Subject: Tracked base for our site machines

We are a ground-investigation contractor and build our own field equipment: drill rigs, lifting platforms and carriers. Each now has a different chassis. We want one self-propelled rubber-tracked undercarriage for all of them, 30 a year.

It must carry 5,000 kg at 5 km/h, with 5,000 Nm of driving torque at each track. It should climb a 50% slope fully loaded, and stay parked there if the hoses are off. We work on soft ground, so keep the nominal pressure under 90 kPa. We would like 150 mm of clearance under everything between the tracks. Temperatures run from -20 to 50 °C, with mud and stones.

To suit our trailers it may be 2,200 mm long, 1,700 mm wide and 450 mm high, and weigh 1,000 kg empty.

Our machines stand on two flat runners, each 40 mm wide and 1,000 mm long, at 775 mm centres. We clamp them at different places, so the faces under them must be plain, with 40 mm of free height below their inner edges. The lowest part of each machine is 900 mm wide. Hoses and tools pass down through the middle, so leave a clear opening of 600 x 600 mm.

The machine supplies oil at 250 bar, up to 135 L/min for each track, through G3/4 couplings, plus a 30 bar pilot line. Valves and controls stay on the machine.

Crews have hand tools and a grease gun. They must be able to retension a track, or change a failed drive, with the machine still in place.

Our workshop fabricates and machines steel. It cannot cut gears, and 30 bases a year will not pay for patterns or dies. We aim for €18,000 each, including bought parts and labour.

# The design

**What the ground and the oil allow**

I allow 900 kg for the base, so the laden mass is 5,900 kg: 57.9 kN, or 29 kN a side. On a ridge, one roller or the front wheel may carry that whole side. In a turn I add 17 kN of side thrust, 0.6 of the load.

Ground pressure sets the track. With 1,575 mm between axles, two 200 mm tracks give 57.9 / (2 x 0.2 x 1.575) = 92 kPa, which is too much. Two 250 mm tracks give 74 kPa. At 400 mm the base would be 1,800 mm wide, since I keep 1,000 mm between the tracks for the machine. I take a catalogue track of 250 x 52.5 x 78. Ninety links would make the base about 2,260 mm long.

Height sets the wheels. Eighteen teeth give a pitch radius of 150.4 mm and a height of 373 mm over the track. Twenty-four would give 473 mm, over the limit.

One sprocket turn advances 945 mm, so 5 km/h is 88 rpm. The shop cannot cut gears, so I buy a sealed 4.4:1 planetary unit, and its motor runs at 388 rpm. A 400 cm³ motor would swallow 155 L/min. A 250 cm³ motor gives at most 995 Nm at 250 bar, or 4,380 Nm at the track. The 330 cm³ orbital motor takes 128 L/min before leakage, 135 rated, and gives 1,200 x 4.4 x 0.96 = 5,070 Nm.

On each side, a slow motor of at least 1,260 cm³ could drive the sprocket directly. Its brake would then have to hold the full wheel torque. On a 50% slope each side needs 57.9 x 0.447 / 2 x 0.150 = 1.95 kNm. Ahead of the gears that is only 440 Nm, so the unit's 1,000 Nm spring-applied brake is ample. Pilot oil at 25 bar releases it.

**A frame that leaves the middle open**

A cast side frame would suit the shape, but it needs patterns. The cost aim and the volume settle on S355 hollow sections and laser-cut plate. Each side beam is a 160 x 120 x 6 tube inside its track loop. The tube resists twist and houses the tensioner. A 12 mm wall would add about 25 kg a beam, and the mass limit has better uses for it.

Two 220 x 80 x 6 cross members join the beams, with stringers between them and an 8 mm deck on top. They are set back around a 730 x 690 mm window. With the payload spread over both rails, each cross member bends under 12.3 kN at 238 mm from the track's centre line: 2.9 kNm, or 30 MPa. Carrying on diagonal corners would double that.

Each mounting rail is a 60 x 60 x 10 angle with its top leg pointing inward. That gives a plain 48 mm face with 60 mm free below its inner edge for clamps. The runner's load lies about 26 mm inside the upright leg, which puts 38 MPa in the top leg when spread over 1,000 mm. The faces are 340 mm above the ground, 33 mm below the track tops, so the machine has to sit between the tracks.

**Carrying the track without wearing the rubber**

Five rollers a side carry on the steel guide horns, and a central rim runs between them. The horn tops are staggered, so together they cover 54 mm of each 52.5 mm link. The rollers stand 4.5 links apart, so neighbours never cross the same point of a link together. Each turns on two 33006 taper roller bearings. I estimate 38 kN on one bearing in a turn on a ridge, against 55 kN at rest. The rollers are turned from C45.

Between rollers, two bolted guides a side have shoes 10 mm above the horns, which catch the track when a stone lifts it. One small roller carries the upper run.

Sprocket and idler share one tooth profile, laser-cut from 25 mm wear steel. That avoids tooth machining; only the bores are ground.

**Keeping tension when the wheels pack with mud**

Reversing pulls the track around the idler, which feels twice the tension. At a grip of 0.8 that is 2 x 0.8 x 29 = 46 kN. At rated torque it is 2 x 5,000 / 0.1504 = 66.5 kN. The recoil spring should stay still below that.

It must also yield. A packed wheel lifts the track from the tooth seats to the tips, 16.6 mm, and the idler must retreat π/2 times that: 26 mm for one wheel, 52 mm for both. Between the beam's roof and the shield over the rollers there is 76 mm of height. I estimate that steel coils in that room give about 50 kN, which is too little. Two bought nitrogen springs with 50 mm pistons at 180 bar give 71 kN and travel 55 mm, reaching 99 kN at their stop.

Behind them a 50 mm grease plunger sets the tension, with 25 mm of travel out and 65 mm in. The spring stop puts 99,000 / 1,963 = 50 MPa, or 500 bar, in the grease. At 50 °C this becomes about 555 bar, and in a fast recoil, which heats the gas, 555 x (193 / 138)^0.4 = 635. Seal and valve are rated at 600, so they miss: a larger plunger or higher ratings must come before release. A bar let into both beam walls takes the thrust. Its ends stop 3 mm short of the outer faces, so each wall bears 49.5 kN on 3 x 40 mm, or 412 MPa by contact alone. That is above the yield of S355, so the weld around the bar must share the load.

The idler needs notches in the beam's nose. With 29 kN on the idler at its forward end, the section where the hub's notch ends carries 5.6 kNm. The roller strips below bring that to about 51 MPa. Ribs on the roof and a tie under the floor stiffen the two cheeks against side thrust.

**Drives that come out whole**

The sprocket pulls 117.5 mm outboard of the middle of its mounting flange. The 25 mm flange is therefore tied to the beam's end plate by gussets and closed in by folded 6 mm hoods. Weld pull would upset the sprocket's alignment, so bore, seat and threads are cut in one set-up on the finished frame. Sixteen M10 screws hold the gearbox.

With its motor off, a gearbox has 377 mm to the opposite motor and needs 325 mm to leave the guard. The track is slackened and the sprocket unbolted first.

**Building it**

Guides, shields, strips and lugs go on each beam first, then the cross members and stringers. The end plates follow before the deck, which would cover their upper seam. After boring, the frame is blasted and painted. The tensioners slide in from the front, then come idlers, rollers, gearboxes, sprockets and motors. The tracks are levered on with the idlers back. For later adjustment, a small cover in the outer wall gives access to the grease valve.

**Against the request**

- Payload: to be tested. The cross members, rails and nose carry it by the stresses above, up to 60 MPa against a yield of 355, but their welds' fatigue is still to be worked out, and a laden drive over ridges must prove the rest.
- Speed and torque: to be tested. On rated values the drives give 5.03 km/h at 135 L/min and 5,070 Nm at 250 bar, but 4 bar lost in the hoses would use up the torque margin. Their loss must be worked out, and the buyer asked for 250 bar at the motors' ports.
- Slope: pull and parking are met by calculation; the brakes hold 4,400 Nm a side against 1,950, and the drives give 5,000. Both need a ground grip of 0.5, to be checked at each site. Tipping is open: with the laden centre of gravity midway between the axles and 1.5 m up, the base tips at 787.5 / 1,500 = 53% facing uphill and 664 / 1,500 = 44% across the slope, where the rollers rock over the outer horns, 39 mm beyond the track's middle. At 50% uphill only 787.5 - 750 = 37.5 mm is left, so a machine this tall misses the slope asked for once any margin is kept. Each machine therefore gets its own lower limit, worked out from its measured centre of gravity with the margin its safety standard asks, and shown on a plate at its controls; none is released without it. Tall rigs may have to travel with the mast down.
- Ground pressure: met at 74 kPa nominal, under 90; it is higher under each roller.
- Clearance: missed. There is 182 mm under the cross members, but 142 mm under the end plates, 115 mm under the motor flanges and 65 mm under the drive guards. A 216 mm gearbox on an axle 186 mm high leaves only 78 mm before any guard. Even 22-tooth wheels, with the base 440 mm high, would leave only 99 mm under the guards. I must ask the buyer: will 65 mm do, or is a drive short enough to stay within the track's width worth its price? Whether 5,000 Nm can be had in those 250 mm, and slim enough to turn inside the guide horns, is still to be checked with the makers.
- Size: met at 1,948 x 1,500 x 373 mm, or 1,973 mm long with the idlers fully out, within 2,200 x 1,700 x 450 mm.
- Mass: 900 kg is an estimate; to be weighed.
- Runners, clamps, machine width and opening: met with 48 x 1,098 mm faces, 60 mm below them, 1,000 mm between tracks and a 730 x 690 mm window, against 40 x 1,000, 40, 900 and 600 x 600 mm.
- Oil connections: met, with G3/4 motor ports and 25 bar brake release; each motor also has a plugged G1/4 port for a drain line.
- Temperature, mud and stones: temperature is missed, the rest is to be tested. At 50 °C a fast recoil puts 635 bar on a grease seal and valve rated at 600. The springs are rated for the range, but at -20 °C their preload falls to 61 kN, above the grip case but below rated torque, so an idler may then recoil in hard reversing. The springs need more preload, which also raises the grease pressure and the load on the thrust bar, or I must ask the buyer whether reversing torque may be cut in frost.
- Field service: retensioning is met, by grease gun through the cover; the drive change has the room it needs, but is to be tested.
- Volume: suits 30 a year, with no patterns or dies.
- Price: not costed; quotes and workshop hours must be added up against €18,000 before release. Stock sections, laser-cut teeth and catalogue drives serve it.

Four places need watching. The grease cylinder has only 5 mm of wall at its seal groove and needs a pressure test. At 635 bar that wall sees 63.5 x 60 / (2 x 5) = 381 MPa, above the yield of C45, and a burst could injure whoever greases it. It is therefore turned from quenched and tempered 42CrMo4, which costs more but yields only at 650 MPa in this size. The thrust bar relies on the welds at its ends: before its load test they must be sized for 62 kN a side, or the walls thickened. The idler's inner bush passes only 3.6 mm below the brace, and the nose cheeks need a stress sum for 17 kN, then a side-load test.

Not yet in the model that follows:

- Room under the drives: no release before the buyer has answered, as another drive would change the frame.
- Grease cylinder: a larger plunger, or a seal and valve rated above the 635 bar of a fast recoil.
- Recoil springs: more preload, unless the buyer accepts less reversing torque in frost.
- Thrust bar: welds sized for its load, or thicker walls.

design.py (build123d, millimetres) builds the pieces and their assembly, and ends with product, the parts list, where each made piece names the folder of its shop programs. Its other words: bodies: what moves as one, the first standing still; joins: how the copies of a body hold; joints: a tree, each at 0 in the pose drawn; stops: copies that meet at the end of a range; couples: gears, screws, belts and cables; rolls: how it runs on the floor; order: each copy with the way it comes from, and how far; show: about six seconds of the product at work; along: threaded on before the wire is fixed; carries: the load of its use; yearly: how many are made in a year; spec: the ratings, loads, sizes and flows of such a product; drives: what moves each axis; tools: tool points with their payload. Part 1 of 3:

FILE: design.py
import functools
import math

from build123d import *

# Tracked undercarriage for 5,000 kg. The idlers are at the front (-y), the drives at the rear; the vehicle's left is +x.

# ---- rubber track 250 x 52.5 x 78; heights count outward from the cord line
TRACK_W, PITCH, LINKS, TEETH = 250, 52.5, 78, 18
GAUGE = 1250
TREAD_H, CARCASS_H, PATH_H = 36, 10, -14  # top of the blocks, their foot, the horns' foot
EDGE_LOW, EDGE_HIGH, PATH_W = -1, 6, 140
HORN_GAP, HORN_W, HORN_H = 32, 86, 22
HORN_FOOT_L, HORN_TOP_L, HORN_TOP_W, HORN_STAGGER = 42, 34, 18, 10  # staggered tops carry the rollers from link to link
CORE_D, SKIN_H = 22, 5  # core bar between the horns, skin over the tooth pockets
BLOCK_TOP = [(25, -31), (48, -31), (105, -12), (105, 26), (68, 22), (54, 32), (25, 31)]
BLOCK_FOOT = [(17, -38), (49, -38), (124, -16), (124, 35), (69, 30), (55, 39), (17, 38)]
BLOCK_SUNK = 2
SIPES, SIPE_PITCH, SIPE_W, SIPE_DEEP, SIPE_MIDDLE = 7, 10, 2.5, 2, 65
NUB_AT, NUB_D, NUB_H = (62, 37), 22, 20
DIMPLE_W, DIMPLE_L, DIMPLE_DEEP = 30, 28, 3  # pockets in the centre groove, between the links
RUNG_W, RUNG_L, RUNG_H = 40, 18, 6  # a rung crosses the groove over each core bar
WING_RIB, WING_RIB_L = [(74, -14), (120, -6), (120, 2), (74, 2)], 26  # the inner face is ribbed over the core bars' wings
PITCH_R = TEETH * PITCH / (2 * math.pi)
CENTRES = (LINKS - TEETH) * PITCH / 2
AXLE_Z = PITCH_R + TREAD_H
TRACK_X, DRIVE_Y, IDLER_Y = GAUGE / 2, CENTRES / 2, -CENTRES / 2
PATH_R = PITCH_R + PATH_H

# ---- frame
DECK_W, DECK_L, DECK_T, DECK_Y, DECK_TOP = 1130, 1190, 8, 5, 270
WINDOW_W, WINDOW_L, WINDOW_R = 730, 690, 45
DECK_FRONT, DECK_REAR, DECK_UNDER = DECK_Y - DECK_L / 2, DECK_Y + DECK_L / 2, DECK_TOP - DECK_T
BEAM_W, BEAM_H, BEAM_WALL, BEAM_R = 160, 120, 6, 12  # EN 10219 hollow section
BEAM_Z, BEAM_UNDER, BEAM_INNER = DECK_UNDER - BEAM_H / 2, DECK_UNDER - BEAM_H, TRACK_X - BEAM_W / 2
CROSS_H, CROSS_BACK = 80, 30  # one hollow section under each band of the deck, set back from the window
CROSS = dict(wide=(DECK_L - WINDOW_L) / 2 - CROSS_BACK, wall=6, corner=12, long=2 * BEAM_INNER)  # EN 10219
CROSS_YS = [DECK_Y + way * (DECK_L - CROSS["wide"]) / 2 for way in (-1, 1)]
STRINGER = dict(wide=60, wall=5, corner=10, long=WINDOW_L + 2 * CROSS_BACK)  # under each rail's web, with 97 to the beam for the torch
DRAIN_D, DRAIN_FROM_END = 8, 65
SHEET_T, BEND_R, PLATE_T = 6, 8, 12
RAIL_L, RAIL_W, RAIL_T, RAIL_R, RAIL_OUT = 1098, 60, 10, 12, 423  # EN 10056 angle with its heel rounded
PAD_W, PAD_T, PAD_OUT = 70, 10, 477
RAIL_H, STRIP_L, STRINGER_X = PAD_T + RAIL_W, 209, RAIL_OUT - RAIL_T / 2
BRACE_IN, BRACE_W, BRACE_ANGLE, BRACE_TOP = 222, 90, 30, 235

# ---- drive bracket
GUARD_X, HOOD_X, HOOD_OUT = 308, 388, 520
HOOD_IN, GUARD_IN = 112, 115  # half the octagon, inside
UPPER_SLOPE, LOWER_SLOPE = 16, 32
WELD_GAP = 1  # half the gap ahead of the thrust block in its slots
FLANGE_T, FLANGE_BORE, FLANGE_SEAT_D, FLANGE_SEAT_DEEP = 25, 170, 218, 3  # bore, seat and tapped holes are cut in one set-up on the welded frame
JIG_HOLE_D, JIG_HOLES = 8, [(-100, -62), (-145, 10), (-100, 80)]  # they hold the flange in the welding jig
FLANGE_X = HOOD_OUT - FLANGE_T
FLANGE_SEAT_X = FLANGE_X + FLANGE_SEAT_DEEP
END_PLATE_W, END_PLATE_H, END_PLATE_T = TRACK_X + BEAM_W / 2 - HOOD_X, DECK_TOP - BEAM_UNDER, 20
BRACKET_L = DRIVE_Y - DECK_REAR - END_PLATE_T
GUSSET_W, GUSSET_L, GUSSET_TOE, GUSSET_T, GUSSET_ZS = 58, 62, 12, 20, (156, 238)  # they end short of the flange's tapped holes

# ---- toothed wheels
WHEEL_T, TIP_R, SEAT_R, FLANK_ANGLE, TIP_ROUND = 25, 153, 12, 25, 5
SPROCKET_BORE, SPROCKET_PCD, SPROCKET_BOLTS = 100, 132, 10
IDLER_BORE, IDLER_PCD, IDLER_BOLTS = 110, 135, 6
LIGHT_D, LIGHT_PCD = 32, 190

# ---- rollers
ROLLERS, ROLLER_PITCH = 5, 4.5 * PITCH
ROLLER_YS = [(k - ROLLERS // 2) * ROLLER_PITCH for k in range(ROLLERS)]
RIM_FOOT, RIM_TOP, RIM_H = 28, 22, HORN_H - 3  # the treads carry on the horns; the rim only guides, clear of the core bars
# tread, length; bearing with its tight seat and shoulder, seal and DIN 472 circlip; the shaft's collar, its length between the flats and over all, and its bolts
# Two 33006 taper roller bearings face each other across the collar. A turn on a ridge, 29 kN with 17 kN of thrust on one roller, puts 38 kN on one; it bears 55 at rest.
LOWER = dict(tread=80, long=100, bore=55, press=0.02, shoulder=53, shaft=30, wide=20, cone=20, cup=16, race=45.3, taper=11, seal=12, groove=58, slot=2.15, clip=2,
             collar=37, between=25, span=102, over=154, flats=20, bolt=12, bolts=130)
UPPER = dict(tread=47.5, long=70, bore=35, press=0.015, shoulder=30, shaft=17, wide=10, seal=7, groove=37, slot=1.6, clip=1.5,
             collar=22, between=28, span=73, over=116, flats=10, bolt=8, bolts=96)  # each shaft's shoulders keep 1.5 from the welded strips or lugs
SHAFT_PLAY, END_PLAY, CLIP_PLAY, SEAL_SUNK = 0.01, 0.2, 0.1, 0.5  # the standing inner rings slide on g6
SHIM_T, SHIM_W, SHIM_PLAY = 2, 5, 0.2  # DIN 988 rings; each pack is made up at assembly
CUP_BACK = LOWER["between"] / 2 + LOWER["wide"]  # shims between cup and circlip set the end play to 0.02 to 0.05
LOWER.update(seat=CUP_BACK - LOWER["cup"] - 1, clip_at=CUP_BACK + SHIM_T + LOWER["clip"] - LOWER["slot"])  # where seat and circlip groove begin, from the wheel's middle
UPPER.update(seat=UPPER["between"] / 2 + END_PLAY, clip_at=UPPER["between"] / 2 + END_PLAY + UPPER["wide"] + CLIP_PLAY)
SEAL_GRIP, LIP_GRIP = 0.15, 0.6  # a seal's case or sleeve on its diameter, and how far a free lip reaches into what it rubs
HORN_Z = AXLE_Z - PATH_R + HORN_H
ROLLER_Z = HORN_Z + LOWER["tread"] / 2
ROLLER_STRIP_W, ROLLER_STRIP_H, ROLLER_STRIP_L, ROLLER_STRIP_Y, ROLLER_STRIP_GAP = 35, BEAM_UNDER - ROLLER_Z - LOWER["flats"] / 2, 1400, -125, 105
ROLLER_STRIP_X = (ROLLER_STRIP_GAP + ROLLER_STRIP_W) / 2
LUG_W, LUG_L, LUG_H = 20, 70, 10
UPPER_Y, UPPER_Z = 3 * PITCH, DECK_UNDER + LUG_H + UPPER["flats"] / 2  # behind the thrust block
ROLLER_WINDOW, UPPER_WINDOW, WINDOW_CORNER = (104, 126), (74, 96), 10
SHIELD_W, SHIELD_T, SHIELD_R, SHIELD_GAP = 112, 3, 4, 6  # a channel over the first three rollers keeps their dirt off springs and plunger
FLOOR_Z = BEAM_UNDER + BEAM_WALL
SHIELD_H = ROLLER_Z + LOWER["tread"] / 2 + RIM_H + SHIELD_GAP - FLOOR_Z
SHIELD_FRONT, SHIELD_REAR = -522, ROLLER_YS[2] + ROLLER_WINDOW[1] / 2
# A track guide has a roller's profile, 10 higher: its keel runs between the horns, and where a stone lifts the track the horns' tops meet its two shoes. It touches no rubber.
GUIDE_LIFT, GUIDE_L, GUIDE_RAMP, GUIDE_RAMP_ANGLE, GUIDE_BLEND = 10, 88, 22, 30, 30
GUIDE_PAD_L, GUIDE_PAD_T = 100, 20  # bolted across both roller strips
GUIDE_Z = BEAM_UNDER - ROLLER_STRIP_H - GUIDE_PAD_T
SHOE_H = GUIDE_Z - HORN_Z - GUIDE_LIFT
GUIDE_YS = [way * 1.5 * ROLLER_PITCH for way in (-1, 1)]
STRIP_HOLE_X, STRIP_HOLE_YS = LOWER["bolts"] / 2 - ROLLER_STRIP_X, [y - ROLLER_STRIP_Y for y in sorted(ROLLER_YS + GUIDE_YS)]

# A grease cylinder sets the idler through two nitrogen springs, which give way at 71 kN and reach their stop at 99 kN.
# Reversing puts 46 kN on the idler at the limit of the ground's grip and 66.5 kN at rated torque; the track needs 26 of recoil to ride over one packed wheel, and 52 for both.
TRAVEL_OUT, TRAVEL_IN, RECOIL = 25, 65, 55
NOSE_Y, NOSE_R = IDLER_Y + TRAVEL_IN, 134  # the beam ends in an arc about the slackened idler, inside the track's path
BEAM_NOSE = NOSE_Y - NOSE_R
NOTCH_W, NOTCH_END, NOTCH_R, HUB_NOTCH_W, HUB_NOTCH_END, HUB_NOTCH_R = 64, -565, 30, 106, -620, 50
HORN_NOTCH_W, HORN_NOTCH_END = 96, -795  # the track's horns pass through the roof here when the idler is back
# A tie under the floor joins the nose's two cheeks between the idler and the first roller, against the idler's side thrust
TIE_REAR, TIE_T, TIE_BEVEL = ROLLER_YS[0] - ROLLER_WINDOW[1] / 2, 20, 12
TIE_W, TIE_L = ROLLER_STRIP_GAP, TIE_REAR - HUB_NOTCH_END
RIB_FRONT, RIB_L, RIB_H, RIB_T, RIB_TOE, RIB_RAMPS = -820, 220, 35, 20, 8, (30, 50)  # with the ribs, one nose bears half the laden base
AXLE_D, AXLE_L, AXLE_BODY, AXLE_THREAD, AXLE_PITCH = 40, 234, 152, 30, 3.5
BUSH_BORE, AXLE_NUT_T = AXLE_D + 0.1, 15
# Two 30308 taper roller bearings stand back to back. A turn with 29 kN on the nose puts 67 kN on one; it bears 95 at rest.
TAPER_BORE = 40  # bore
TAPER_OD = 90  # outside diameter
TAPER_T = 25.25  # width in all, back to back
TAPER_B = 23  # width of the inner ring
TAPER_CW = 20  # width of the outer ring
TAPER_RI = 2  # inner ring: corner radius at the back, smallest
TAPER_RO = 1.5  # outer ring: corner radius at the back, smallest
TAPER_ROLLER = 11.8  # roller diameter, middle
TAPER_N = 15  # rollers
TAPER_ANGLE = 13.134  # outer raceway from the axis
TAPER_LEAN = 11.127  # roller axis from the shaft's axis
TAPER_APEX = -152.175  # height where the cones meet
TAPER_S = 168.401  # from there to the roller's middle
IDLER = dict(long=100, bore=TAPER_OD, press=0.03, shoulder=78, seat=9, seal=13)
IDLER_FLANGE_D, IDLER_FLANGE_T, SLEEVE_D = 160, 16, 50
CONE_BACK = IDLER["seat"] + TAPER_T
SPACER_L, SPACER_COLLAR_D, SPACER_COLLAR_L = 2 * (CONE_BACK - TAPER_B), IDLER["shoulder"] - 2, 10  # faced to its hub for 0.02 to 0.05 of end play; the collar centres it until the axle is in
FORK_W, ARM_ABOVE, ARM_BELOW, ARM_NOSE, ARM_L, ARM_R = 138, 54.5, 32, 35, 165, 15  # 5 from each wall; 2.5 in the narrowest tube
FORK_INSIDE = FORK_W / 2 - PLATE_T
SLEEVE_L = FORK_INSIDE - SHIM_T - CONE_BACK  # the idler goes in between the arms with 2 to spare on each side
# The bushes pass through the arms and clamp the bearings. They stop the idler at the slots' ends, and their flanges hold it sideways:
# 0 to 4 of shims behind each span 158 to 166, set the flange 1 off its wall and bring the idler into line with the rollers.
BUSH_D, BUSH_FLANGE_D, BUSH_FLANGE_T, BUSH_PLAY, BUSH_SIDE_PLAY = 50, 66, 6, 5, 1  # the slots' long edges stay clear of the bushes: guides and runners carry the idler
BUSH_L, ARM_HOLE = BEAM_W / 2 + BUSH_SIDE_PLAY - FORK_INSIDE, BUSH_D + 0.4
CROSSHEAD_T, CROSSHEAD_SHY = 30, 2
# The arms slide between guides and runners with 1.5 of play. The tube's inside height strays by 2 each way, so each guide is set by a gauge on a shim of 0 to 4.
IDLER_GUIDE_W, IDLER_GUIDE_H, IDLER_GUIDE_CHAMFER, IDLER_GUIDE_L, IDLER_GUIDE_Y = 15, 12, 5, 280, -685
GUIDE_SHIM_W, GUIDE_SHIM_T, RUNNER_W, RUNNER_T = 8, 2, 15, 6
IDLER_GUIDE_X, IDLER_GUIDE_Z = BEAM_W / 2 - BEAM_WALL - IDLER_GUIDE_W, DECK_UNDER - BEAM_WALL - GUIDE_SHIM_T - IDLER_GUIDE_H  # its inner lower edge
NIPPLE_Y, NIPPLE_Z, NIPPLE_CAP_D, NIPPLE_CAP_L = -649, IDLER_GUIDE_Z, 13, 15  # greases the arm and its guide
SPRING_RISE, SPRING_PITCH = 31, 66  # above the axle and side by side, to pass over the rollers' shield
SPRING_Z = AXLE_Z + SPRING_RISE
SPRING_D, SPRING_BORE, SPRING_ROD_D, SPRING_BODY, SPRING_BAR = 63, 50, 36, 240, 180
SPRING_BASE, SPRING_GLAND, SPRING_PISTON, SPRING_SCREW, SPRING_SCREW_L, SPRING_THREAD_DEEP = 20, 12, 15, 8, 40, 12  # the screws only hold the closed springs in place
SPRING_L, SPRING_GAS_L = SPRING_BODY + RECOIL, SPRING_BODY - SPRING_BASE - SPRING_GLAND - SPRING_PISTON
STOP_BAR = SPRING_BAR * SPRING_GAS_L / (SPRING_GAS_L - RECOIL)
STOP_NEWTONS = 2 * STOP_BAR / 10 * math.pi * SPRING_BORE ** 2 / 4
YOKE_T = 30
STUD_D, STUD_L, STUD_RELIEF_D, STUD_RELIEF_L = 20, 28, 16.4, 6  # M20, set with thread lock
SPRING_Y = IDLER_Y + ARM_L + CROSSHEAD_T
YOKE_Y = SPRING_Y + SPRING_L
PLUNGER_D, PLUNGER_L, PLUNGER_PLAY, PLUNGER_BEVEL = 50, 173, 0.06, 4  # 340 bar with twice the track's full pull on the idler, 500 at the springs' stop
PLUNGER_FLATS, PLUNGER_FLATS_L = 41, 28  # for a spanner; they stay 5 ahead of the barrel when it is right in
BARREL_Y = YOKE_Y + YOKE_T + PLUNGER_FLATS_L + 5 + TRAVEL_IN
BARREL_D, BARREL_L, BARREL_DEEP, BARREL_TAIL_D, BARREL_TAIL_L = 70, 175, 142, 44, 30
GLAND_D, WIPER_W, ROD_SEAL_AT, ROD_SEAL_W, ROD_SEAL_GROOVE = 60, 5, 12, 7, 8
SPIGOT_D, SPIGOT_L, SPIGOT_PLAY, KEEPER_AT, KEEPER_GROOVE_D, KEEPER_GROOVE_W = 20, 25, 0.4, 14, 16, 9  # a set screw M8 in the spigot's groove keeps the barrel in the thrust block
VALVE_AT, VALVE_D, VALVE_PITCH, VALVE_L, VALVE_THREAD_DEEP, VALVE_SEAT, VALVE_SEAT_D, GREASE_WAY_D = 155, 14, 1.5, 12, 16, 32, 24, 16
THRUST_Y, THRUST_L, THRUST_H, THRUST_T, THRUST_CORNER = BARREL_Y + BARREL_L + BARREL_TAIL_L, 154, 40, 60, 3
ACCESS_Y, ACCESS_L, ACCESS_H = BARREL_Y + VALVE_AT, 48, 44  # for the grease gun and a 19 socket
KEEPER_Y, KEEPER_ACCESS_D = THRUST_Y + KEEPER_AT, 14
COVER_L, COVER_H, COVER_T, COVER_HOLES = 88, 60, 3, 68

# ---- orbital motor, OMT size: pilot 125, four holes on 160, splined shaft 1 1/2 in, ports G3/4
MOTOR_X = 295
MOTOR_PILOT, MOTOR_PILOT_L, MOTOR_PCD, MOTOR_FLANGE, MOTOR_FLANGE_T = 125, 9, 160, 143, 18
MOTOR_NECK_D, MOTOR_NECK_L, MOTOR_NECK_BLEND, MOTOR_CORNER, MOTOR_SEAM = 104, 44, 5, 20, 1.5
MOTOR_SECTIONS = [(116, 34), (122, 42), (118, 70)]  # across and long: bearing housing, gear set, valve housing
MOTOR_SHAFT_D, MOTOR_SHAFT_L, MOTOR_JOURNAL_D, MOTOR_JOURNAL_L, MOTOR_SHOULDER = 38.1, 80, 50, 50, 11
PORTS, PORT_H, PORT_D, PORT_PITCH, PORT_DEEP = [(-20, -186), (20, -162)], 65, 26.44, 1.814, 16
PORT_BOSS_W, PORT_BOSS_L, PORT_BOSS_CORNER = 92, 66, 16
MOTOR_SPLINE, MOTOR_ROOT_D, MOTOR_SPLINE_BORE, SPLINE_PLAY = dict(teeth=17, module=25.4 / 12, pressure=30), 33.2, 34, 0.05  # ANSI B92.1, pitch 12/24

RATIO = 4.4
BRAKE_D, BRAKE_L, BRAKE_FLANGE, MOTOR_SEAT_DEEP, MOTOR_THREAD_DEEP = 180, 103, 20, 12, 21
CASE_X, CASE_D, CASE_PCD, CASE_HOLES, CASE_RING_W, CASE_NOSE_D = MOTOR_X + BRAKE_L, 216, 198, 16, 66, 168
PILOT_PLAY, CASE_PLAY, UNIT_PLAY = 0.05, 0.12, 0.1
CORD, GLAND_W, GLAND_DEEP, MOTOR_GLAND_Z = 2, 2.8, 1.5, 4.5  # the motor's O-ring and its groove
INPUT_D, INPUT_L, INPUT_SPLINE_L = 68, 150, 70
OUTPUT_X, OUTPUT_D, OUTPUT_T, OUTPUT_SHAFT_D, OUTPUT_PILOT_L, OUTPUT_GAP = TRACK_X - WHEEL_T / 2, 166, 24, 110, 20, 1
PLUG_R, PLUG_ANGLES, PLUG_D, PLUG_PITCH, PLUG_L, PLUG_THREAD_DEEP = 81, (90, 0, 270), 10, 1, 8, 12  # fill, level and drain, beside the motor's flange
RELEASE_ANGLE = 180  # the brake's release port, of the same thread, faces the deck
CENTRE_DEEP = 3
CLEAR = {6: 6.6, 8: 9, 10: 11, 12: 13.5, 16: 17.5}
COARSE = {6: 1, 8: 1.25, 10: 1.5, 12: 1.75, 16: 2, 20: 2.5}
WASHER_T = {8: 1.6, 16: 3}
UP = (Align.CENTER, Align.CENTER, Align.MIN)
DOWN = (Align.CENTER, Align.CENTER, Align.MAX)
FLIP = Rot(0, 180, 0)


# ---------------------------------------------------------------- sketches
def polar(r, angle):
    return r * math.cos(math.radians(angle)), r * math.sin(math.radians(angle))


def circle_of(pcd, count, start=0):
    return [polar(pcd / 2, start + 360 * k / count) for k in range(count)]


def half_section(outside, inside=None):
    """The section of a turned piece, from (diameter, z) rows with z rising."""
    inside = inside or [(0, outside[0][1]), (0, outside[-1][1])]
    with BuildSketch(Plane.XZ) as section:
        Polygon(*[(d / 2, z) for d, z in outside + inside[::-1]], align=None)
    return section.sketch


def both_ends(rows):
    """Rows from the middle to the +z end, mirrored to the whole length."""
    return [(d, -z) for d, z in rows[::-1]] + rows


def tapped(d, deep):
    """Section of a blind tapped hole under z = 0: the thread, then the tap drill's hole and point."""
    core, drilled = tap_drill(d), drilled_depth(d, deep)
    return half_section([(0, -drilled - core / 2 * math.tan(math.radians(20))), (core, -drilled), (core, -deep), (d, -deep), (d, 0)], [(0, 0)])


def tap_drill(d):
    return {6: 5, 8: 6.8, 10: 8.5, 12: 10.2, 16: 14, 20: 17.5}[d]


def drilled_depth(d, deep):
    return deep + math.ceil(3 * COARSE[d])


def drilling(d, deep):
    """A blind tapped hole as a tool to subtract at each of its places."""
    with BuildPart(mode=Mode.PRIVATE) as hole:
        revolve(tapped(d, deep), Axis.Z)
    return hole.part


def blind_hole(d, deep, point=140):
    """A drilled hole with the drill's point, from z = 0 upward."""
    with BuildPart(mode=Mode.PRIVATE) as hole:
        revolve(half_section([(d, 0), (d, deep), (0, deep + d / 2 / math.tan(math.radians(point / 2)))], [(0, 0)]), Axis.Z)
    return hole.part


def groove(root, start, wide, out=CASE_D):
    """Section of a groove between the diameters root and out."""
    return half_section([(out, start), (out, start + wide)], [(root, start), (root, start + wide)])


def flank(teeth, root, tip, thin, module, pressure):
    """(radius, half angle) up one flank of an involute tooth that is thinned by so much."""
    pitch_r, pressure = module * teeth / 2, math.radians(pressure)
    base = pitch_r * math.cos(pressure)
    half = (math.pi * module / 2 - thin) / (2 * pitch_r) + math.tan(pressure) - pressure
    first, last = (math.sqrt(max((r / base) ** 2 - 1, 0)) for r in (root, tip))
    rolls = [first + (last - first) * k / 5 for k in range(6)]
    return [(base * math.hypot(1, t), math.degrees(half - t + math.atan(t))) for t in rolls]


def spline(root, tip, thin, teeth, **form):
    """Outline of an involute spline."""
    rise, step = flank(teeth, root, tip, thin, **form), 360 / teeth
    foot, top = rise[0][1], rise[-1][1]
    with BuildSketch() as outline:
        with BuildLine():
            for a in (k * step for k in range(teeth)):
                for way in (-1, 1):
                    Spline(*[polar(r, a + way * half) for r, half in rise])
                    if rise[0][0] > root + 0.01:
                        Line(polar(root, a + way * foot), polar(rise[0][0], a + way * foot))
                ThreePointArc(polar(tip, a - top), polar(tip, a), polar(tip, a + top))
                ThreePointArc(polar(root, a + foot), polar(root, a + step / 2), polar(root, a + step - foot))
        make_face()
    return outline.sketch


def toothed_rim():
    """Outline of sprocket and idler: a seat for each core bar of the track."""
    middle, lean = PATH_R + SEAT_R, math.radians(FLANK_ANGLE)
    x, y = middle - SEAT_R * math.sin(lean), SEAT_R * math.cos(lean)
    with BuildSketch() as gap:
        with Locations((middle, 0)):
            Circle(SEAT_R)
        Polygon((x, -y), (x + 2 * SEAT_R, -y - 2 * SEAT_R * math.tan(lean)), (x + 2 * SEAT_R, y + 2 * SEAT_R * math.tan(lean)), (x, y), align=None)
    with BuildSketch() as rim:
        Circle(TIP_R)
        with PolarLocations(0, TEETH):
            add(gap.sketch, mode=Mode.SUBTRACT)
        fillet([v for v in rim.vertices() if abs(math.hypot(v.X, v.Y) - TIP_R) < 0.01], TIP_ROUND)
    return rim.sketch


def bent(line, thick=SHEET_T, radius=BEND_R):
    """Section of a bent sheet; line runs along its inner face and turns to the right at each corner."""
    points = [Vector(*p) for p in line]
    normals = [Vector(a.Y - b.Y, b.X - a.X).normalized() for a, b in zip(points, points[1:])]
    mitres = [normals[0], *((m + n) / (1 + m.dot(n)) for m, n in zip(normals, normals[1:])), normals[-1]]
    outer = [p + m * thick for p, m in zip(points, mitres)]
    with BuildSketch() as section:
        with BuildLine():
            FilletPolyline(*points, radius=radius)
            FilletPolyline(*outer, radius=radius + thick)
            Line(points[0], outer[0])
            Line(points[-1], outer[-1])
        make_face()
    return section.sketch


def hood_line(slope, short=1):
    """From the end plate over the top of the octagon to the middle of its rear facet."""
    inside = HOOD_IN
    facet, start = inside * math.tan(math.pi / 8), short * SHEET_T * math.sin(math.radians(slope)) - BRACKET_L
    return [(start, inside + (start + facet) * math.tan(math.radians(slope))), (-facet, inside), (facet, inside), (inside, facet), (inside, 0)]


GUARD_FACET = GUARD_IN * math.tan(math.pi / 8)
GUARD_LINE = [(-GUARD_IN, 0), (-GUARD_IN, GUARD_FACET), (-GUARD_FACET, GUARD_IN), (GUARD_FACET, GUARD_IN), (GUARD_IN, GUARD_FACET), (GUARD_IN, 0)]
SHIELD_LINE = [(-SHIELD_W / 2, 0), (-SHIELD_W / 2, SHIELD_H), (SHIELD_W / 2, SHIELD_H), (SHIELD_W / 2, 0)]


def skid(high):
    """Side of a track guide's keel or shoe, which hangs from y = 0: both ends are ramps."""
    rise = GUIDE_RAMP * math.tan(math.radians(GUIDE_RAMP_ANGLE))
    half = [(GUIDE_L / 2 - GUIDE_RAMP, -high), (GUIDE_L / 2, rise - high), (GUIDE_L / 2, 0)]
    with BuildSketch(mode=Mode.PRIVATE) as side:
        Polygon(*half, *[(-x, y) for x, y in half[::-1]], align=None)
        fillet(side.vertices().group_by(Axis.Y)[0], GUIDE_BLEND)
        fillet(side.vertices().group_by(Axis.Y)[-2], GUIDE_BLEND / 6)
    return side.sketch


# ---------------------------------------------------------------- frame
# Openings in a beam, as (middle across, middle along, width, length, corner radius); across is x in the top and bottom, z in the sides.
WHEEL_NOTCH = (0, BEAM_NOSE, NOTCH_W, 2 * (NOTCH_END - BEAM_NOSE), NOTCH_R)
HUB_NOTCH = (0, BEAM_NOSE, HUB_NOTCH_W, 2 * (HUB_NOTCH_END - BEAM_NOSE), HUB_NOTCH_R)
HORN_NOTCH = (0, BEAM_NOSE, HORN_NOTCH_W, 2 * (HORN_NOTCH_END - BEAM_NOSE), WINDOW_CORNER)
TOP_OPENINGS = [WHEEL_NOTCH, HORN_NOTCH, (0, UPPER_Y, *UPPER_WINDOW, WINDOW_CORNER)]
BOTTOM_OPENINGS = [WHEEL_NOTCH, HUB_NOTCH, *[(0, y, *ROLLER_WINDOW, WINDOW_CORNER) for y in ROLLER_YS]]
INNER_OPENINGS = [(AXLE_Z - BEAM_Z, IDLER_Y + (TRAVEL_IN - TRAVEL_OUT) / 2, BUSH_D + BUSH_PLAY, BUSH_D + TRAVEL_IN + TRAVEL_OUT, BUSH_D / 2),
                  (SPRING_Z - BEAM_Z, THRUST_Y + THRUST_T / 2 - WELD_GAP, THRUST_H + 2 * THRUST_CORNER, THRUST_T + 2 * WELD_GAP, THRUST_CORNER)]
OUTER_OPENINGS = [*INNER_OPENINGS, (SPRING_Z - BEAM_Z, ACCESS_Y, ACCESS_H, ACCESS_L, WINDOW_CORNER)]
COVER_SCREW_YS = [ACCESS_Y + way * COVER_HOLES / 2 for way in (-1, 1)]


@functools.cache
def make_left_beam():
    top, outer = Plane.XY.offset(BEAM_H / 2), Plane(origin=(BEAM_W / 2, 0, 0), x_dir=(0, 0, 1), z_dir=(-1, 0, 0))
    with BuildPart() as beam:
        with BuildSketch(Plane.XZ.offset(1 - BEAM_NOSE)):
            RectangleRounded(BEAM_W, BEAM_H, BEAM_R)
            RectangleRounded(BEAM_W - 2 * BEAM_WALL, BEAM_H - 2 * BEAM_WALL, BEAM_R - BEAM_WALL, mode=Mode.SUBTRACT)
        extrude(amount=BEAM_NOSE - 1 - DECK_REAR)
        with BuildSketch(Plane.YZ), Locations((NOSE_Y, AXLE_Z - BEAM_Z)):
            Rectangle(2 * NOSE_R, 2 * BEAM_H, align=(Align.MAX, Align.CENTER))
            Circle(NOSE_R, mode=Mode.SUBTRACT)
        extrude(amount=BEAM_W, both=True, mode=Mode.SUBTRACT)
        for wall, openings in ((top, TOP_OPENINGS), (top.offset(-BEAM_H), BOTTOM_OPENINGS), (outer, OUTER_OPENINGS), (outer.offset(BEAM_W), INNER_OPENINGS)):
            with BuildSketch(wall):
                for across, along, wide, long, corner in openings:
                    with Locations((across, along)):
                        RectangleRounded(wide, long, corner)
            extrude(amount=BEAM_R, both=True, mode=Mode.SUBTRACT)
        with Locations(*[(BEAM_W / 2, y, SPRING_Z - BEAM_Z) for y in COVER_SCREW_YS]):
            Cylinder(6 / 2, 2 * BEAM_R, rotation=(0, 90, 0), mode=Mode.SUBTRACT)  # M6
        with Locations((0, NIPPLE_Y, NIPPLE_Z - BEAM_Z)):
            Cylinder(10 / 2, 2 * BEAM_W, rotation=(0, 90, 0), mode=Mode.SUBTRACT)  # M10 x 1, in both walls
        with Locations((0, KEEPER_Y, BEAM_H / 2)):
            Cylinder(KEEPER_ACCESS_D / 2, 2 * BEAM_R, mode=Mode.SUBTRACT)  # for the keeper screw and its key
    return beam.part


def make_right_beam():
    with BuildPart() as beam:
        mirror(make_left_beam(), about=Plane.YZ)
    return beam.part


def make_nose_rib():
    with BuildPart() as rib:
        with BuildSketch():
            Polygon((0, 0), (RIB_L, 0), (RIB_L, RIB_TOE), (RIB_L - RIB_RAMPS[1], RIB_H), (RIB_RAMPS[0], RIB_H), (0, RIB_TOE), align=None)
        extrude(amount=RIB_T)
    return rib.part


def make_nose_tie():
    with BuildPart() as tie:
        with BuildSketch():
            Rectangle(TIE_W, TIE_L, align=(Align.CENTER, Align.MAX))
            with Locations((0, NOTCH_END - TIE_REAR)):
                RectangleRounded(NOTCH_W, 2 * TIE_L, NOTCH_R, align=(Align.CENTER, Align.MAX), mode=Mode.SUBTRACT)
        extrude(amount=TIE_T)
        long_edges = tie.edges().filter_by(Axis.Y).group_by(Axis.Z)[-1].sort_by(Axis.X)
        chamfer([long_edges[0], long_edges[-1]], TIE_BEVEL)  # for the seams to the roller strips
    return tie.part


def deck_tube(wide, wall, corner, long):
    with BuildPart() as member:
        with BuildSketch(Plane.YZ):
            RectangleRounded(wide, CROSS_H, corner)
            RectangleRounded(wide - 2 * wall, CROSS_H - 2 * wall, corner - wall, mode=Mode.SUBTRACT)
        extrude(amount=long / 2, both=True)
        with Locations((0, 0, -CROSS_H / 2)), GridLocations(long - 2 * DRAIN_FROM_END, 1, 2, 1):
            Cylinder(DRAIN_D / 2, 2 * corner, mode=Mode.SUBTRACT)  # vents and drains the tube
    return member.part


def make_cross_member():
    return deck_tube(**CROSS)


def make_stringer():
    return deck_tube(**STRINGER)


def make_deck():
    with BuildPart() as deck:
        with BuildSketch():
            Rectangle(DECK_W, DECK_L)
            RectangleRounded(WINDOW_W, WINDOW_L, WINDOW_R, mode=Mode.SUBTRACT)
        extrude(amount=DECK_T)
    return deck.part


def make_rail_pad():
    with BuildPart() as pad:
        with BuildSketch():
            RectangleRounded(PAD_W, RAIL_L, 2)
        extrude(amount=PAD_T)
    return pad.part


def make_mounting_rail():
    with BuildPart() as rail:
        with BuildSketch() as section:
            Polygon((0, 0), (RAIL_W, 0), (RAIL_W, RAIL_T), (RAIL_T, RAIL_T), (RAIL_T, RAIL_W), (0, RAIL_W), align=None)
            fillet(section.vertices().sort_by_distance((0, 0, 0))[0], RAIL_R)
        extrude(amount=RAIL_L / 2, both=True)
    return rail.part


def make_end_strip():
    with BuildPart() as strip:
        with BuildSketch() as outline:
            Rectangle(STRIP_L, RAIL_H, align=(Align.MAX, Align.MIN))
            fillet(outline.vertices().group_by(Axis.Y)[-1].sort_by(Axis.X)[-1], RAIL_R)
            fillet(outline.vertices().group_by(Axis.X)[0].sort_by(Axis.Y)[-1], 2)
        extrude(amount=SHEET_T)
    return strip.part


def make_brace():
    slope, reach = math.tan(math.radians(BRACE_ANGLE)), BEAM_INNER - BRACE_IN
    root = BRACE_W / math.sin(math.radians(BRACE_ANGLE))
    with BuildPart() as brace:
        with BuildSketch() as outline:
            Polygon((0, 0), (reach, -reach * slope), (reach, (root - reach) * slope), (root, 0), align=None)
            fillet(outline.vertices().sort_by(Axis.X)[0], 1)
        extrude(amount=PLATE_T)
    return brace.part


def make_end_plate():
    with BuildPart() as plate:
        with BuildSketch():
            RectangleRounded(END_PLATE_W, END_PLATE_H, 3)
        extrude(amount=END_PLATE_T)
    return plate.part


def flange_plate():
    upper, lower = (hood_line(slope, 0)[:-1] for slope in (UPPER_SLOPE, LOWER_SLOPE))
    with BuildPart() as flange:
        with BuildSketch() as outline:
            Polygon(*[(x, -y) for x, y in lower], *upper[::-1], align=None)
            fillet([v for v in outline.vertices() if v.X > 1 - BRACKET_L], BEND_R)
        extrude(amount=FLANGE_T)
        Hole(FLANGE_BORE / 2)
        with PolarLocations(CASE_PCD / 2, CASE_HOLES):
            Hole(10 / 2)  # M10
        with Locations(*JIG_HOLES):
            Hole(JIG_HOLE_D / 2)
    return flange.part


def make_left_drive_flange():
    with BuildPart() as flange:
        add(flange_plate())
        Cylinder(FLANGE_SEAT_D / 2, FLANGE_SEAT_DEEP, align=UP, mode=Mode.SUBTRACT)  # the gearbox's seat
    return flange.part


def make_right_drive_flange():
    with BuildPart() as flange:
        mirror(make_left_drive_flange(), about=Plane.XY.offset(FLANGE_T / 2))
    return flange.part


def make_gusset():
    with BuildPart() as gusset:
        with BuildSketch():
            Polygon((0, 0), (GUSSET_W, 0), (GUSSET_W, GUSSET_TOE), (GUSSET_TOE, GUSSET_L), (0, GUSSET_L), align=None)
        extrude(amount=GUSSET_T)
    return gusset.part


def make_upper_hood():
    with BuildPart() as hood:
        extrude(bent(hood_line(UPPER_SLOPE)), amount=(HOOD_OUT - HOOD_X) / 2, both=True)
    return hood.part


def make_lower_hood():
    with BuildPart() as hood:
        extrude(bent(hood_line(LOWER_SLOPE)), amount=(HOOD_OUT - HOOD_X) / 2, both=True)
    return hood.part


def make_guard_half():
    with BuildPart() as guard:
        extrude(bent(GUARD_LINE), amount=(HOOD_X - GUARD_X) / 2, both=True)
    return guard.part


def make_roller_strip():
    with BuildPart() as strip:
        with BuildSketch(Plane.XZ):
            Rectangle(ROLLER_STRIP_W, ROLLER_STRIP_H)
        extrude(amount=ROLLER_STRIP_L / 2, both=True)
        with Locations(*[(STRIP_HOLE_X, y, ROLLER_STRIP_H / 2) for y in STRIP_HOLE_YS]):
            Hole(LOWER["bolt"] / 2)  # M12
    return strip.part


def make_roller_lug():
    with BuildPart() as lug:
        with BuildSketch():
            RectangleRounded(LUG_W, LUG_L, 3)
        extrude(amount=LUG_H)
        Hole(UPPER["bolt"] / 2)  # M8
    return lug.part


def make_idler_guide():
    with BuildPart() as guide:
        with BuildSketch(Plane.XZ) as section:
            Rectangle(IDLER_GUIDE_W, IDLER_GUIDE_H)
            chamfer(section.vertices().group_by(Axis.Y)[-1].sort_by(Axis.X)[-1], IDLER_GUIDE_CHAMFER)  # clears the radius in the beam's corner
        extrude(amount=IDLER_GUIDE_L / 2, both=True)
    return guide.part


def make_guide_shim():
    with BuildPart() as shim:
        with BuildSketch():
            Rectangle(GUIDE_SHIM_W, IDLER_GUIDE_L)
        extrude(amount=GUIDE_SHIM_T)
    return shim.part


def make_idler_runner():
    with BuildPart() as runner:
        with BuildSketch(Plane.XZ):
            Rectangle(RUNNER_W, RUNNER_T)
        extrude(amount=IDLER_GUIDE_L / 2, both=True)
    return runner.part


def make_thrust_block():
    with BuildPart() as block:
        with BuildSketch():
            Rectangle(THRUST_L, THRUST_H)
        extrude(amount=THRUST_T)
        add(blind_hole(SPIGOT_D, SPIGOT_L + 2), mode=Mode.SUBTRACT)
        with Locations((0, 0, KEEPER_AT)):
            Cylinder(8 / 2, THRUST_H, align=UP, rotation=(-90, 0, 0), mode=Mode.SUBTRACT)  # M8
    return block.part


def make_roller_shield():
    with BuildPart() as shield:
        extrude(bent(SHIELD_LINE, SHIELD_T, SHIELD_R), amount=(SHIELD_REAR - SHIELD_FRONT) / 2, both=True)
    return shield.part


def make_guide_pad():
    with BuildPart() as pad:
        with BuildSketch():
            RectangleRounded(LOWER["over"], GUIDE_PAD_L, 10)
        extrude(amount=GUIDE_PAD_T)
        with GridLocations(LOWER["bolts"], 1, 2, 1):
            Hole(CLEAR[LOWER["bolt"]] / 2)
    return pad.part


def make_track_guide():
    with BuildPart() as keel:
        extrude(skid(SHOE_H + RIM_H), amount=WHEEL_T, dir=(0, 0, 1))
    return keel.part


def make_guide_shoe():
    with BuildPart() as shoe:
        extrude(skid(SHOE_H), amount=WHEEL_T, dir=(0, 0, 1))
    return shoe.part


def make_adjuster_cover():
    with BuildPart() as cover:
        with BuildSketch():
            RectangleRounded(COVER_L, COVER_H, 10)
            with GridLocations(COVER_HOLES, 1, 2, 1):
                Circle(CLEAR[6] / 2, mode=Mode.SUBTRACT)
        extrude(amount=COVER_T)
    return cover.part


# ---------------------------------------------------------------- wheels and rollers
def make_sprocket():
    with BuildPart() as wheel:
        extrude(toothed_rim(), amount=WHEEL_T)
        Hole(SPROCKET_BORE / 2)
        with PolarLocations(SPROCKET_PCD / 2, SPROCKET_BOLTS):
            Hole(CLEAR[16] / 2)
    return wheel.part


def make_idler_wheel():
    with BuildPart() as wheel:
        extrude(toothed_rim(), amount=WHEEL_T)
        Hole(IDLER_BORE / 2)
        with PolarLocations(IDLER_PCD / 2, IDLER_BOLTS):
            Hole(CLEAR[12] / 2)
        with PolarLocations(LIGHT_PCD / 2, IDLER_BOLTS, 180 / IDLER_BOLTS):
            Hole(LIGHT_D / 2)
    return wheel.part


def ring_seat(size):
    return size["bore"] - size["press"]


def wheel_bore(size):
    return both_ends([(size["shoulder"], size["seat"]), (ring_seat(size), size["seat"]), (ring_seat(size), size["long"] / 2 - 1), (size["bore"] + 1, size["long"] / 2)])


def clip_grooves(size):
    """Sections of both circlip grooves."""
    with BuildSketch(Plane.XZ) as grooves:
        with GridLocations(1, 2 * size["clip_at"] + size["slot"], 1, 2):
            Rectangle(size["groove"] / 2, size["slot"], align=(Align.MIN, Align.CENTER))
    return grooves.sketch


def roller_outside(size):
    """The rim runs between the horns, the treads beside it on their tops."""
    tread, rim, end = size["tread"], size["tread"] + 2 * RIM_H, size["long"] / 2
    return both_ends([(rim, RIM_TOP / 2 - 1), (rim - 2, RIM_TOP / 2), (tread + 2, RIM_FOOT / 2), (tread, RIM_FOOT / 2 + 1), (tread, end - 1), (tread - 2, end)])


def roller(size):
    with BuildPart() as wheel:
        revolve(half_section(roller_outside(size), wheel_bore(size)), Axis.Z)
        revolve(clip_grooves(size), Axis.Z, mode=Mode.SUBTRACT)
    return wheel.part


def make_roller():
    return roller(LOWER)


def make_upper_roller():
    return roller(UPPER)


def shaft_outside(size):
    d, end = size["shaft"] - SHAFT_PLAY, size["over"] / 2
    return both_ends([(size["collar"], size["between"] / 2), (d, size["between"] / 2), (d, end - 1), (d - 2, end)])


def roller_shaft(size):
    """A bolt through each end draws its flat onto the frame, so the shaft needs no fit between two welded faces."""
    with BuildPart() as shaft:
        revolve(half_section(shaft_outside(size)), Axis.Z)
        for end in (Plane.XY, Plane.XY.reverse()):
            with Locations(end.offset(size["over"] / 2)):
                Cone(0, CENTRE_DEEP, CENTRE_DEEP, align=DOWN, mode=Mode.SUBTRACT)  # centre for turning and grinding
            with BuildSketch(end.offset(size["span"] / 2)):
                with GridLocations(1, size["flats"] + size["shaft"], 1, 2):
                    Rectangle(size["shaft"], size["shaft"])
            extrude(amount=size["over"] / 2, mode=Mode.SUBTRACT)
        with BuildSketch(Plane.XZ), GridLocations(1, size["bolts"], 1, 2):
            Circle(CLEAR[size["bolt"]] / 2)
        extrude(amount=size["shaft"], both=True, mode=Mode.SUBTRACT)
    return shaft.part


def make_roller_shaft():
    return roller_shaft(LOWER)


def make_upper_roller_shaft():
    return roller_shaft(UPPER)


# ---------------------------------------------------------------- idler and tensioner
IDLER_HUB_END, IDLER_HUB_D = IDLER["long"] / 2, IDLER_BORE - PILOT_PLAY
IDLER_HUB_OUTSIDE = [(IDLER_HUB_D - 2, -IDLER_HUB_END), (IDLER_HUB_D, 1 - IDLER_HUB_END), (IDLER_HUB_D, WHEEL_T / 2), (IDLER_FLANGE_D, WHEEL_T / 2),
                     (IDLER_FLANGE_D, WHEEL_T / 2 + IDLER_FLANGE_T), (IDLER_BORE, WHEEL_T / 2 + IDLER_FLANGE_T), (IDLER_BORE, IDLER_HUB_END - 1), (IDLER_BORE - 2, IDLER_HUB_END)]
AXLE_OUTSIDE = both_ends([(AXLE_D - 0.02, AXLE_BODY / 2 - 2), (AXLE_D - 4, AXLE_BODY / 2), (AXLE_THREAD, AXLE_BODY / 2), (AXLE_THREAD, AXLE_L / 2 - 2.5), (AXLE_THREAD - 5, AXLE_L / 2)])
AXLE_RELIEF_D, AXLE_RELIEF_L = 25, 6
BUSH_END, BUSH_SOCKET = BUSH_L + BUSH_FLANGE_T, BUSH_L - 1
BUSH_OUTSIDE = [(BUSH_D - 2, 0), (BUSH_D, 1), (BUSH_D, BUSH_L), (BUSH_FLANGE_D, BUSH_L), (BUSH_FLANGE_D, BUSH_END - 1), (BUSH_FLANGE_D - 2, BUSH_END)]
BUSH_INSIDE = [(BUSH_BORE + 1, 0), (BUSH_BORE, 0.5), (BUSH_BORE, BUSH_SOCKET), (AXLE_THREAD + 1, BUSH_SOCKET), (AXLE_THREAD + 1, BUSH_END)]
SPRING_AT = [(way * SPRING_PITCH / 2, 0) for way in (-1, 1)]
STUD = [(STUD_D - 4, -STUD_L), (STUD_D, 2 - STUD_L), (STUD_D, 0)]
ROD_D = PLUNGER_D - PLUNGER_PLAY
PLUNGER_OUTSIDE = STUD + [(ROD_D - 2, 0), (ROD_D, 1), (ROD_D, PLUNGER_L - PLUNGER_BEVEL), (ROD_D - 3, PLUNGER_L)]
BARREL_SEAT = BARREL_L + BARREL_TAIL_L
BARREL_END, SPIGOT = BARREL_SEAT + SPIGOT_L, SPIGOT_D - SPIGOT_PLAY
BARREL_OUTSIDE = [(BARREL_D - 2, 0), (BARREL_D, 1), (BARREL_D, BARREL_L - 3), (BARREL_D - 6, BARREL_L), (BARREL_TAIL_D, BARREL_L), (BARREL_TAIL_D, BARREL_SEAT),
                  (SPIGOT, BARREL_SEAT), (SPIGOT, BARREL_END - 3), (SPIGOT - 6, BARREL_END)]
BARREL_BORE = [(GLAND_D + 1, 0), (GLAND_D, 0.5), (GLAND_D, WIPER_W), (PLUNGER_D + 1, WIPER_W), (PLUNGER_D, WIPER_W + 1), (PLUNGER_D, BARREL_DEEP)]
GREASE_WAY_END = VALVE_AT + VALVE_D / 2


def make_idler_hub():
    with BuildPart() as hub:
        revolve(half_section(IDLER_HUB_OUTSIDE, wheel_bore(IDLER)), Axis.Z)
        with PolarLocations(IDLER_PCD / 2, IDLER_BOLTS):
            Hole(12 / 2)  # M12
    return hub.part


def make_idler_axle():
    with BuildPart() as axle:
        revolve(half_section(AXLE_OUTSIDE), Axis.Z)
        for start in (AXLE_BODY / 2, -AXLE_BODY / 2 - AXLE_RELIEF_L):
            revolve(groove(AXLE_RELIEF_D, start, AXLE_RELIEF_L), Axis.Z, mode=Mode.SUBTRACT)
    return axle.part


def bush_rows(d, bore, long, lead=0.5, collar=()):
    return [(d - 2 * lead, 0), (d, lead), *collar, (d, long - lead), (d - 2 * lead, long)], [(bore + 1, 0), (bore, 0.5), (bore, long - 0.5), (bore + 1, long)]


COLLAR_FROM, COLLAR_TO = (SPACER_L - SPACER_COLLAR_L) / 2, (SPACER_L + SPACER_COLLAR_L) / 2
SPACER_COLLAR = [(SLEEVE_D, COLLAR_FROM), (SPACER_COLLAR_D - 2, COLLAR_FROM), (SPACER_COLLAR_D, COLLAR_FROM + 1), (SPACER_COLLAR_D, COLLAR_TO - 1), (SPACER_COLLAR_D - 2, COLLAR_TO), (SLEEVE_D, COLLAR_TO)]
SPACER_ROWS = bush_rows(SLEEVE_D, AXLE_D + 0.2, SPACER_L, collar=SPACER_COLLAR)
SLEEVE_ROWS = bush_rows(SLEEVE_D, AXLE_D, SLEEVE_L, 1)


def make_idler_spacer():
    with BuildPart() as spacer:
        revolve(half_section(*SPACER_ROWS), Axis.Z)
    return spacer.part


def make_idler_sleeve():
    with BuildPart() as sleeve:
        revolve(half_section(*SLEEVE_ROWS), Axis.Z)
    return sleeve.part


def make_axle_bush():
    with BuildPart() as bush:
        revolve(half_section(BUSH_OUTSIDE, BUSH_INSIDE), Axis.Z)
    return bush.part


def make_fork_arm():
    with BuildPart() as arm:
        with BuildSketch() as outline:
            with Locations((-ARM_NOSE, -ARM_BELOW)):
                Rectangle(ARM_NOSE + ARM_L, ARM_BELOW + ARM_ABOVE, align=(Align.MIN, Align.MIN))
            fillet(outline.vertices().group_by(Axis.X)[0], ARM_R)
            Circle(ARM_HOLE / 2, mode=Mode.SUBTRACT)
        extrude(amount=PLATE_T)
    return arm.part


def make_crosshead():
    with BuildPart() as head:
        with BuildSketch():
            with Locations((0, (ARM_ABOVE - ARM_BELOW) / 2 - SPRING_RISE)):
                RectangleRounded(FORK_W - 2 * CROSSHEAD_SHY, ARM_ABOVE + ARM_BELOW - 2 * CROSSHEAD_SHY, 2)
            SlotCenterToCenter(SPRING_PITCH, SPRING_D)
            with Locations(*SPRING_AT):
                Circle(CLEAR[SPRING_SCREW] / 2, mode=Mode.SUBTRACT)
        extrude(amount=CROSSHEAD_T)
    return head.part


def make_spring_yoke():
    with BuildPart() as yoke:
        with BuildSketch():
            SlotCenterToCenter(SPRING_PITCH, SPRING_D)
        extrude(amount=YOKE_T)
        Hole(STUD_D / 2)  # M20
        with Locations(*SPRING_AT):
            Hole(CLEAR[SPRING_SCREW] / 2)
    return yoke.part


def make_adjuster_plunger():
    with BuildPart() as plunger:
        revolve(half_section(PLUNGER_OUTSIDE), Axis.Z)
        revolve(groove(STUD_RELIEF_D, -STUD_RELIEF_L, STUD_RELIEF_L), Axis.Z, mode=Mode.SUBTRACT)
        with BuildSketch(), GridLocations(1, PLUNGER_FLATS + PLUNGER_D, 1, 2):
            Rectangle(PLUNGER_D, PLUNGER_D)
        extrude(amount=PLUNGER_FLATS_L, mode=Mode.SUBTRACT)
    return plunger.part

def make_adjuster_barrel():
    with BuildPart() as barrel:
        revolve(half_section(BARREL_OUTSIDE, BARREL_BORE + [(0, BARREL_DEEP), (0, BARREL_END)]), Axis.Z)
        revolve(groove(0, ROD_SEAL_AT, ROD_SEAL_GROOVE, GLAND_D), Axis.Z, mode=Mode.SUBTRACT)
        revolve(groove(KEEPER_GROOVE_D, BARREL_SEAT + KEEPER_AT - KEEPER_GROOVE_W / 2, KEEPER_GROOVE_W), Axis.Z, mode=Mode.SUBTRACT)
        add(blind_hole(GREASE_WAY_D, GREASE_WAY_END), mode=Mode.SUBTRACT)
        with Locations(Pos(VALVE_SEAT, 0, VALVE_AT) * Rot(0, -90, 0)):
            Cylinder(VALVE_SEAT_D / 2, BARREL_D, align=DOWN, mode=Mode.SUBTRACT)
            Cylinder(VALVE_D / 2, VALVE_THREAD_DEEP, align=UP, mode=Mode.SUBTRACT)  # M14 x 1.5
            add(blind_hole(VALVE_D - VALVE_PITCH, VALVE_SEAT - 2), mode=Mode.SUBTRACT)
    return barrel.part


# ---------------------------------------------------------------- bought: track, motor and gearbox
def on_track(run):
    """The place so far along the cord line, from above the idler rearward; z points outward."""
    half = CENTRES + math.pi * PITCH_R
    turn, run = 180 * (run // half), run % half
    bend = math.degrees(max(run - CENTRES, 0) / PITCH_R)
    return Rot(-turn, 0, 0) * Pos(0, min(run, CENTRES) - CENTRES / 2, 0) * Rot(-bend, 0, 0) * Pos(0, 0, PITCH_R)


def tread_block(curved):
    """One ribbed block of the +x row; on a wheel its top follows the bend."""
    with BuildSketch(Plane.XZ) as over:
        with Locations((0, TREAD_H)):
            Rectangle(TRACK_W, TREAD_H, align=(Align.CENTER, Align.MIN))
        with Locations((SIPE_MIDDLE, TREAD_H)), GridLocations(SIPE_PITCH, 1, SIPES, 1):
            Rectangle(SIPE_W, 2 * SIPE_DEEP)
    with BuildPart(mode=Mode.PRIVATE) as block:
        for outline, high in ((BLOCK_FOOT, BLOCK_SUNK), (BLOCK_TOP, TREAD_H + 0.5)):
            with BuildSketch(Plane.XY.offset(high)):
                Polygon(*outline, align=None)
        loft(ruled=True)
        with Locations((*NUB_AT, BLOCK_SUNK)):
            Cone(NUB_D / 2, NUB_D / 5, NUB_H, align=UP)
        if curved:
            revolve(over.sketch, Axis((0, 0, -PITCH_R), (1, 0, 0)), mode=Mode.SUBTRACT)
        else:
            extrude(over.sketch, amount=PITCH, both=True, mode=Mode.SUBTRACT)
    return block.part


def core_bar():
    """What stands out of the carcass at a link: the round that the teeth drive, two guide horns, the ribs over its wings and the rung in the groove."""
    foot = (HORN_W - HORN_GAP) / 2
    with BuildPart(mode=Mode.PRIVATE) as bar:
        for way in (-1, 1):
            for wide, long, ahead, high in ((foot - 1, HORN_FOOT_L, 0, PATH_H + 2), (HORN_TOP_W, HORN_TOP_L, HORN_STAGGER, PATH_H - HORN_H)):
                with BuildSketch(Plane.XY.offset(high)), Locations((way * (HORN_GAP + foot + 1) / 2, way * ahead)):
                    Rectangle(wide, long)
            loft(ruled=True)
            with BuildSketch(Plane.XZ):
                Polygon(*[(way * x, h) for x, h in WING_RIB][::way], align=None)
            extrude(amount=WING_RIB_L / 2, both=True)
        with Locations((0, 0, PATH_H + CORE_D / 2)):
            Cylinder(CORE_D / 2, HORN_GAP + foot, rotation=(0, 90, 0))
        with Locations((0, 0, CARCASS_H - 1)):
            Box(RUNG_W, RUNG_L, RUNG_H + 1, align=UP)
    return bar.part


@functools.cache
def make_track():
    half = [(HORN_GAP / 2, SKIN_H), (HORN_GAP / 2, PATH_H), (PATH_W / 2, PATH_H), (TRACK_W / 2, EDGE_LOW), (TRACK_W / 2, EDGE_HIGH), (TRACK_W / 2 - 7, CARCASS_H)]
    with BuildSketch(Plane.XZ) as section:
        Polygon(*half, *[(-x, h) for x, h in half[::-1]], align=None)
    runs = [(k + 0.5) * PITCH for k in range(LINKS)]
    blocks = {curved: (block := tread_block(curved), block.mirror(Plane.YZ)) for curved in (False, True)}
    bar, half_way = core_bar(), LINKS * PITCH / 2
    with BuildPart() as track:
        for way in (1, -1):
            start = Rot(90 - 90 * way, 0, 0) * Pos(0, CENTRES / 2, PITCH_R) * section.sketch
            extrude(start, amount=CENTRES, dir=(0, -way, 0))
            revolve(start, Axis((0, way * CENTRES / 2, 0), (-1, 0, 0)), 180)
        add([on_track(run) * blocks[run % half_way > CENTRES][k % 2] for k, run in enumerate(runs)] + [on_track(run) * bar for run in runs])
        with Locations(*[on_track(k * PITCH) * Pos(0, 0, CARCASS_H) for k in range(LINKS)]):
            Box(DIMPLE_W, DIMPLE_L, 2 * DIMPLE_DEEP, mode=Mode.SUBTRACT)
    return track.part


PORT_PLANE = Plane(origin=(0, PORT_H, 0), x_dir=(-1, 0, 0), z_dir=(0, 1, 0))  # its y is the motor's z
PORT_AT = [(-x, z) for x, z in PORTS]


def make_motor_case():
    with BuildPart() as case:
        with BuildSketch():
            RectangleRounded(MOTOR_FLANGE, MOTOR_FLANGE, 15)
            with PolarLocations(MOTOR_PCD / 2, 4, 45):
                Circle(CLEAR[12] / 2, mode=Mode.SUBTRACT)
        extrude(amount=-MOTOR_FLANGE_T)
        Cylinder((MOTOR_PILOT - PILOT_PLAY) / 2, MOTOR_PILOT_L, align=UP)
        chamfer(case.faces().sort_by(Axis.Z)[-1].edges(), 1)
        z = -MOTOR_FLANGE_T - MOTOR_NECK_L
        Cylinder(MOTOR_NECK_D / 2, -z, align=DOWN)
        with Locations(Plane.XZ.offset(-MOTOR_SECTIONS[0][0] / 2)), Locations((0, z - 12)):
            Cylinder(11, 8)  # check valve
        for across, long in MOTOR_SECTIONS:
            with BuildPart(Plane.XY.offset(z)) as section:
                with BuildSketch(Plane.XY.offset(z)):
                    RectangleRounded(across, across, MOTOR_CORNER)
                extrude(amount=-long)
                chamfer(section.edges().filter_by(Plane.XY), MOTOR_SEAM)  # the seams between the sections
            z -= long
        fillet([edge for edge in case.edges().filter_by(GeomType.CIRCLE) if abs(edge.radius - MOTOR_NECK_D / 2) < 0.01], MOTOR_NECK_BLEND)
        with BuildSketch(PORT_PLANE):
            with Locations((0, (PORTS[0][1] + PORTS[1][1]) / 2)):
                boss = Rectangle(PORT_BOSS_W, PORT_BOSS_L)
            chamfer(boss.vertices(), PORT_BOSS_CORNER)
        extrude(amount=-20)
        chamfer([face for face in case.faces().filter_by(Plane.XZ) if abs(face.center().Y - PORT_H) < 0.01][0].edges(), 2)
        with BuildSketch(PORT_PLANE), Locations(*PORT_AT):
            Circle(PORT_D / 2)
        extrude(amount=-PORT_DEEP - 4, mode=Mode.SUBTRACT)
        with BuildSketch(Plane.XY.offset(z)):
            with GridLocations(80, 80, 2, 2):
                RegularPolygon(10, 6)  # tie bolts
            RegularPolygon(11, 6)  # drain plug G1/4
        extrude(amount=-5)
        with Locations((0, 0, MOTOR_PILOT_L)):
            Hole(MOTOR_JOURNAL_D / 2 + 0.03, MOTOR_PILOT_L + MOTOR_JOURNAL_L + 0.1)
    return case.part


def make_motor_shaft():
    teeth = spline(MOTOR_ROOT_D / 2, MOTOR_SHAFT_D / 2, SPLINE_PLAY, **MOTOR_SPLINE)
    with BuildPart() as shaft:
        revolve(half_section([(MOTOR_JOURNAL_D, -MOTOR_JOURNAL_L), (MOTOR_JOURNAL_D, MOTOR_SHOULDER)]), Axis.Z)
        extrude(Pos(0, 0, MOTOR_SHOULDER) * teeth, amount=MOTOR_SHAFT_L - MOTOR_SHOULDER, dir=(0, 0, 1))
    return shaft.part


MOTOR_GLAND_D, MOTOR_BOLT_AT, CASE_SCREW_AT = MOTOR_PILOT + 2 * GLAND_DEEP, circle_of(MOTOR_PCD, 4, 45), circle_of(CASE_PCD, CASE_HOLES)
PLUG_AT, RELEASE_AT, SPROCKET_BOLT_AT = [polar(PLUG_R, a) for a in PLUG_ANGLES], [polar(PLUG_R, RELEASE_ANGLE)], circle_of(SPROCKET_PCD, SPROCKET_BOLTS)
INPUT_X = MOTOR_X + MOTOR_SHOULDER
STAGE_X = INPUT_X + INPUT_L  # where the input meets the output; the gears, discs, bearings and seals inside the unit are not drawn
